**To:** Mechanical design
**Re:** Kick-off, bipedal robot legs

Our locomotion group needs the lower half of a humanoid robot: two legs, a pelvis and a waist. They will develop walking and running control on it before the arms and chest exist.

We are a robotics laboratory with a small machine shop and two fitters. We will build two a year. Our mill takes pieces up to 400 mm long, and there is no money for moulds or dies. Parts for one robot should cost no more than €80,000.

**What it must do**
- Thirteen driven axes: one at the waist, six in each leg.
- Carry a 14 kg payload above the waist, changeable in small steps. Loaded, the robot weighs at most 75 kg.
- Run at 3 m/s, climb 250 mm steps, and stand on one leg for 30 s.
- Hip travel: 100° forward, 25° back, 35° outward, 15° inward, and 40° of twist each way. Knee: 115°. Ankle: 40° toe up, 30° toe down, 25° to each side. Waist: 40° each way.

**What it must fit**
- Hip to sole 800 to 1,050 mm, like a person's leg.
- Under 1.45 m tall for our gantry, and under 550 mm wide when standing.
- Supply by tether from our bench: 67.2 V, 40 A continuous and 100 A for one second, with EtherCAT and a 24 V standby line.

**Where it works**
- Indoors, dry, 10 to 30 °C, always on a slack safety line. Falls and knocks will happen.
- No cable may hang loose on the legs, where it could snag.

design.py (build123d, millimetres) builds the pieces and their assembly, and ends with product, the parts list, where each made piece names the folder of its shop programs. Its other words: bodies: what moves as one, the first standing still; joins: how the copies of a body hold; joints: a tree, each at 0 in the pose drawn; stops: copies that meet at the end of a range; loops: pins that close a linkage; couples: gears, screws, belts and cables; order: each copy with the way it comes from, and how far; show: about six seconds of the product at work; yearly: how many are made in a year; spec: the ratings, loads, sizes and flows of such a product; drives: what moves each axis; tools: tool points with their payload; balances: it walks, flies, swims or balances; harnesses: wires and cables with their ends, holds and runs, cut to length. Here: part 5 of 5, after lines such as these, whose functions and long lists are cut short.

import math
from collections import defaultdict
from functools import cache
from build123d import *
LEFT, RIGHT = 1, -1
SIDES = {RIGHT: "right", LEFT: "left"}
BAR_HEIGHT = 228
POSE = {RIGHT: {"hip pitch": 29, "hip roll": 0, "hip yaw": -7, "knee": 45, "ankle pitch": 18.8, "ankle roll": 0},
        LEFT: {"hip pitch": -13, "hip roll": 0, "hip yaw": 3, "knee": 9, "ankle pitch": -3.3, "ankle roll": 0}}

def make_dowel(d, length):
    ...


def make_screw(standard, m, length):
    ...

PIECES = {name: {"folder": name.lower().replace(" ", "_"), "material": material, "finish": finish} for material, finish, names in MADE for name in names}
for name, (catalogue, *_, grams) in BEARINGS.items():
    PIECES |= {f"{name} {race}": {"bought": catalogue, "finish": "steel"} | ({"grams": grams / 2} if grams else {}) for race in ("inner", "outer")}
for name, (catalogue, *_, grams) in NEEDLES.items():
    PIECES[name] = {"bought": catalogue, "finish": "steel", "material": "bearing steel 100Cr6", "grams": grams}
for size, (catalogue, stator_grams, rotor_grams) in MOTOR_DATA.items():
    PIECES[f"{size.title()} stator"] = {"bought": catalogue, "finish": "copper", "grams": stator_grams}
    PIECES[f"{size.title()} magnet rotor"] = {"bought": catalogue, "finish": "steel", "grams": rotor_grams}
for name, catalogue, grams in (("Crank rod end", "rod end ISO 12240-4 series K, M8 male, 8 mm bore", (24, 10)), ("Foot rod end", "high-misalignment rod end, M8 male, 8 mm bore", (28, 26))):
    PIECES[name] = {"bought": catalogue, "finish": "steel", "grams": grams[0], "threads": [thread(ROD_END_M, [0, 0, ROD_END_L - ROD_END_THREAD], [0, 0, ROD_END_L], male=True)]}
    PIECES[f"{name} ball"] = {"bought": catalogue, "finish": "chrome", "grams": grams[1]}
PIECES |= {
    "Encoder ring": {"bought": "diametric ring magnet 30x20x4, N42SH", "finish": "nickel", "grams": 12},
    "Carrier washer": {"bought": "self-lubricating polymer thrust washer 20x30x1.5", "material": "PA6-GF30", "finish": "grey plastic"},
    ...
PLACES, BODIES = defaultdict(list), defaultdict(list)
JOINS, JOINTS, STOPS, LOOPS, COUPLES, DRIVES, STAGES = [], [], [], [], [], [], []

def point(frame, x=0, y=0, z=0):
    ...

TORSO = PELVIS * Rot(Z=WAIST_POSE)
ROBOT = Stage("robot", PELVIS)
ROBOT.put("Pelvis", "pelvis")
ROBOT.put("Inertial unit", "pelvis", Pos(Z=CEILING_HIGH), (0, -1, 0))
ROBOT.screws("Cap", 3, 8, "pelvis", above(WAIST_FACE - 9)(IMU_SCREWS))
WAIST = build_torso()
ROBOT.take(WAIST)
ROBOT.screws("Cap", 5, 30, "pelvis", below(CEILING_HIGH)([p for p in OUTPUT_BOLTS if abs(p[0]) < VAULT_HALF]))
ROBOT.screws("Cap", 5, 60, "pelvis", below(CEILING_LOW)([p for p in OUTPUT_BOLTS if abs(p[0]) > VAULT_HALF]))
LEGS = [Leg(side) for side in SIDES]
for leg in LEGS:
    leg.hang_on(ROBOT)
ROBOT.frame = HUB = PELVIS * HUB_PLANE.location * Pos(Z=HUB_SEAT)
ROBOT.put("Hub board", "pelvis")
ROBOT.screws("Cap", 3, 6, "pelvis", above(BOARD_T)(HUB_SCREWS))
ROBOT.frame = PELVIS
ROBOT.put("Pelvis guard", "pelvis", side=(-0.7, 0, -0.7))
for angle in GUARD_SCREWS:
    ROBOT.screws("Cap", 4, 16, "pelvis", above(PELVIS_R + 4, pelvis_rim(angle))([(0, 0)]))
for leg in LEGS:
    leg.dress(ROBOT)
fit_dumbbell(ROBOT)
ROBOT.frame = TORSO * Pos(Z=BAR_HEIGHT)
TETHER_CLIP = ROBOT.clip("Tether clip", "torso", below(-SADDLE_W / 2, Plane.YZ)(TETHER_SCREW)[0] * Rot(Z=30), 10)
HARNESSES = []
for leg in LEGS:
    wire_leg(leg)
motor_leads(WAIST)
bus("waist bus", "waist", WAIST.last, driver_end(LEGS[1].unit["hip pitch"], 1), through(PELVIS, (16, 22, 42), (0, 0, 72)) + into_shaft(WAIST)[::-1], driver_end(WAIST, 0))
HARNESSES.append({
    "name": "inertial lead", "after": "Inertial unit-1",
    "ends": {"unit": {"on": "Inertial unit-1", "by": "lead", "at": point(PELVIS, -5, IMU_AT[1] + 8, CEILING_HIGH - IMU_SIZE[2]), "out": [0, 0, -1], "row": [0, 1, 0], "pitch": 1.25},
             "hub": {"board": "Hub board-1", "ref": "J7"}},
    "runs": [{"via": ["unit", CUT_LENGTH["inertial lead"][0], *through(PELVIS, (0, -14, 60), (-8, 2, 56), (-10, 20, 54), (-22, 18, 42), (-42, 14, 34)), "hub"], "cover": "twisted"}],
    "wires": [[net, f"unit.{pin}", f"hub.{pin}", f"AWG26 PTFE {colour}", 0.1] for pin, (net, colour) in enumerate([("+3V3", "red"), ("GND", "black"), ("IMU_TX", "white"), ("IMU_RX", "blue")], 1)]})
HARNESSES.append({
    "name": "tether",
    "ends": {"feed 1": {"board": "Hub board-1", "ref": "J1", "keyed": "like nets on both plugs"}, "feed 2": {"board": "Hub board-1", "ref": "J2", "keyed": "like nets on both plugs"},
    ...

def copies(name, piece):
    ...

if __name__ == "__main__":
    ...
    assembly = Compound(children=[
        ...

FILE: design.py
        *copies("Cap screw M4x50", make_screw("ISO4762", 4, 50)),  # Cap screw M4x50
        *copies("Cap screw M4x45", make_screw("ISO4762", 4, 45)),  # Cap screw M4x45
        *copies("Cap screw M5x20", make_screw("ISO4762", 5, 20)),  # Cap screw M5x20
        *copies("Dowel 4x10", make_dowel(4, 10)),  # Dowel 4x10
        *copies("Cap screw M4x40", make_screw("ISO4762", 4, 40)),  # Cap screw M4x40
        *copies("Dowel 12x30", make_dowel(12, 30)),  # Dowel 12x30
        *copies("Dowel 12x55", make_dowel(12, 55)),  # Dowel 12x55
        *copies("Cap screw M5x25", make_screw("ISO4762", 5, 25)),  # Cap screw M5x25
        *copies("Cap screw M5x50", make_screw("ISO4762", 5, 50)),  # Cap screw M5x50
        *copies("Button screw M5x25", make_screw("ISO7380", 5, 25)),  # Button screw M5x25
        *copies("Button screw M5x8", make_screw("ISO7380", 5, 8)),  # Button screw M5x8
        *copies("Dowel 5x16", make_dowel(5, 16)),  # Dowel 5x16
        *copies("Dowel 8x28", make_dowel(8, 28)),  # Dowel 8x28
        *copies("Cap screw M4x20", make_screw("ISO4762", 4, 20)),  # Cap screw M4x20
        *copies("Button screw M3x8", make_screw("ISO7380", 3, 8)),  # Button screw M3x8
        *copies("Button screw M8x25", make_screw("ISO7380", 8, 25)),  # Button screw M8x25
        *copies("Button screw M8x35", make_screw("ISO7380", 8, 35)),  # Button screw M8x35
        *copies("Cap screw M6x16", make_screw("ISO4762", 6, 16)),  # Cap screw M6x16
        *copies("Cap screw M4x16", make_screw("ISO4762", 4, 16)),  # Cap screw M4x16
        *copies("Cap screw M8x40", make_screw("ISO4762", 8, 40)),  # Cap screw M8x40
        *copies("Flat screw M6x16", make_screw("ISO10642", 6, 16)),  # Flat screw M6x16
        *copies("Cap screw M5x16", make_screw("ISO4762", 5, 16)),  # Cap screw M5x16
        *copies("Cap screw M3x6", make_screw("ISO4762", 3, 6)),  # Cap screw M3x6
        *copies("Button screw M3x5", make_screw("ISO7380", 3, 5)),  # Button screw M3x5
        *copies("Set screw M6x10", make_screw("ISO4026", 6, 10)),  # Set screw M6x10
        *copies("Button screw M5x10", make_screw("ISO7380", 5, 10)),  # Button screw M5x10
    ])


def stride(front, back, lift=0):
    angles = {front: {"hip pitch": 32 + lift, "knee": 22 + 3 * lift, "ankle pitch": 5, "hip yaw": -8, "hip roll": 3, "ankle roll": 0},
              back: {"hip pitch": -14 + lift, "knee": 16, "ankle pitch": 6 - lift / 2, "hip yaw": 3, "hip roll": 0, "ankle roll": 0}}
    return {f"{SIDES[side]} {axis}": angle - POSE[side][axis] for side in angles for axis, angle in angles[side].items()} | {"waist": (20 - lift) * front}


SIDE_KICK = {"right hip pitch": 35, "right hip roll": 28, "right hip yaw": 20, "right knee": 55, "right ankle pitch": -30, "right ankle roll": 15, "waist": 30}
product = {
    "name": "Humanoid lower body, 13 axes",
    "yearly": 2,
    "pieces": PIECES,
    "bodies": dict(BODIES),
    "joins": JOINS,
    # Each range holds with the other joints as drawn. Past 25 degrees of pitch either way the ankle's roll narrows
    "joints": JOINTS,
    "stops": STOPS,
    "loops": LOOPS,
    "couples": COUPLES,
    "drives": DRIVES,
    "tools": [{"on": "Saddle-1", "at": point(TORSO, z=BAR_HEIGHT), "payload_kg": 14}],
    "harnesses": HARNESSES,
    "order": STAGES + ROBOT.steps,
    "balances": True,
    "show": [{"move": move, "seconds": seconds} for move, seconds in (
        (stride(RIGHT, LEFT), 0.5), (stride(LEFT, RIGHT, 20), 0.7), (stride(LEFT, RIGHT), 0.7), (stride(RIGHT, LEFT, 20), 0.7), (SIDE_KICK, 1),
        (stride(RIGHT, LEFT), 0.9), (stride(LEFT, RIGHT, 20) | {"left hip roll": 20, "left ankle roll": 15}, 0.8), (dict.fromkeys(stride(RIGHT, LEFT), 0), 0.9))],
    "spec": {"grams": 64000, "volts": 67.2},
}
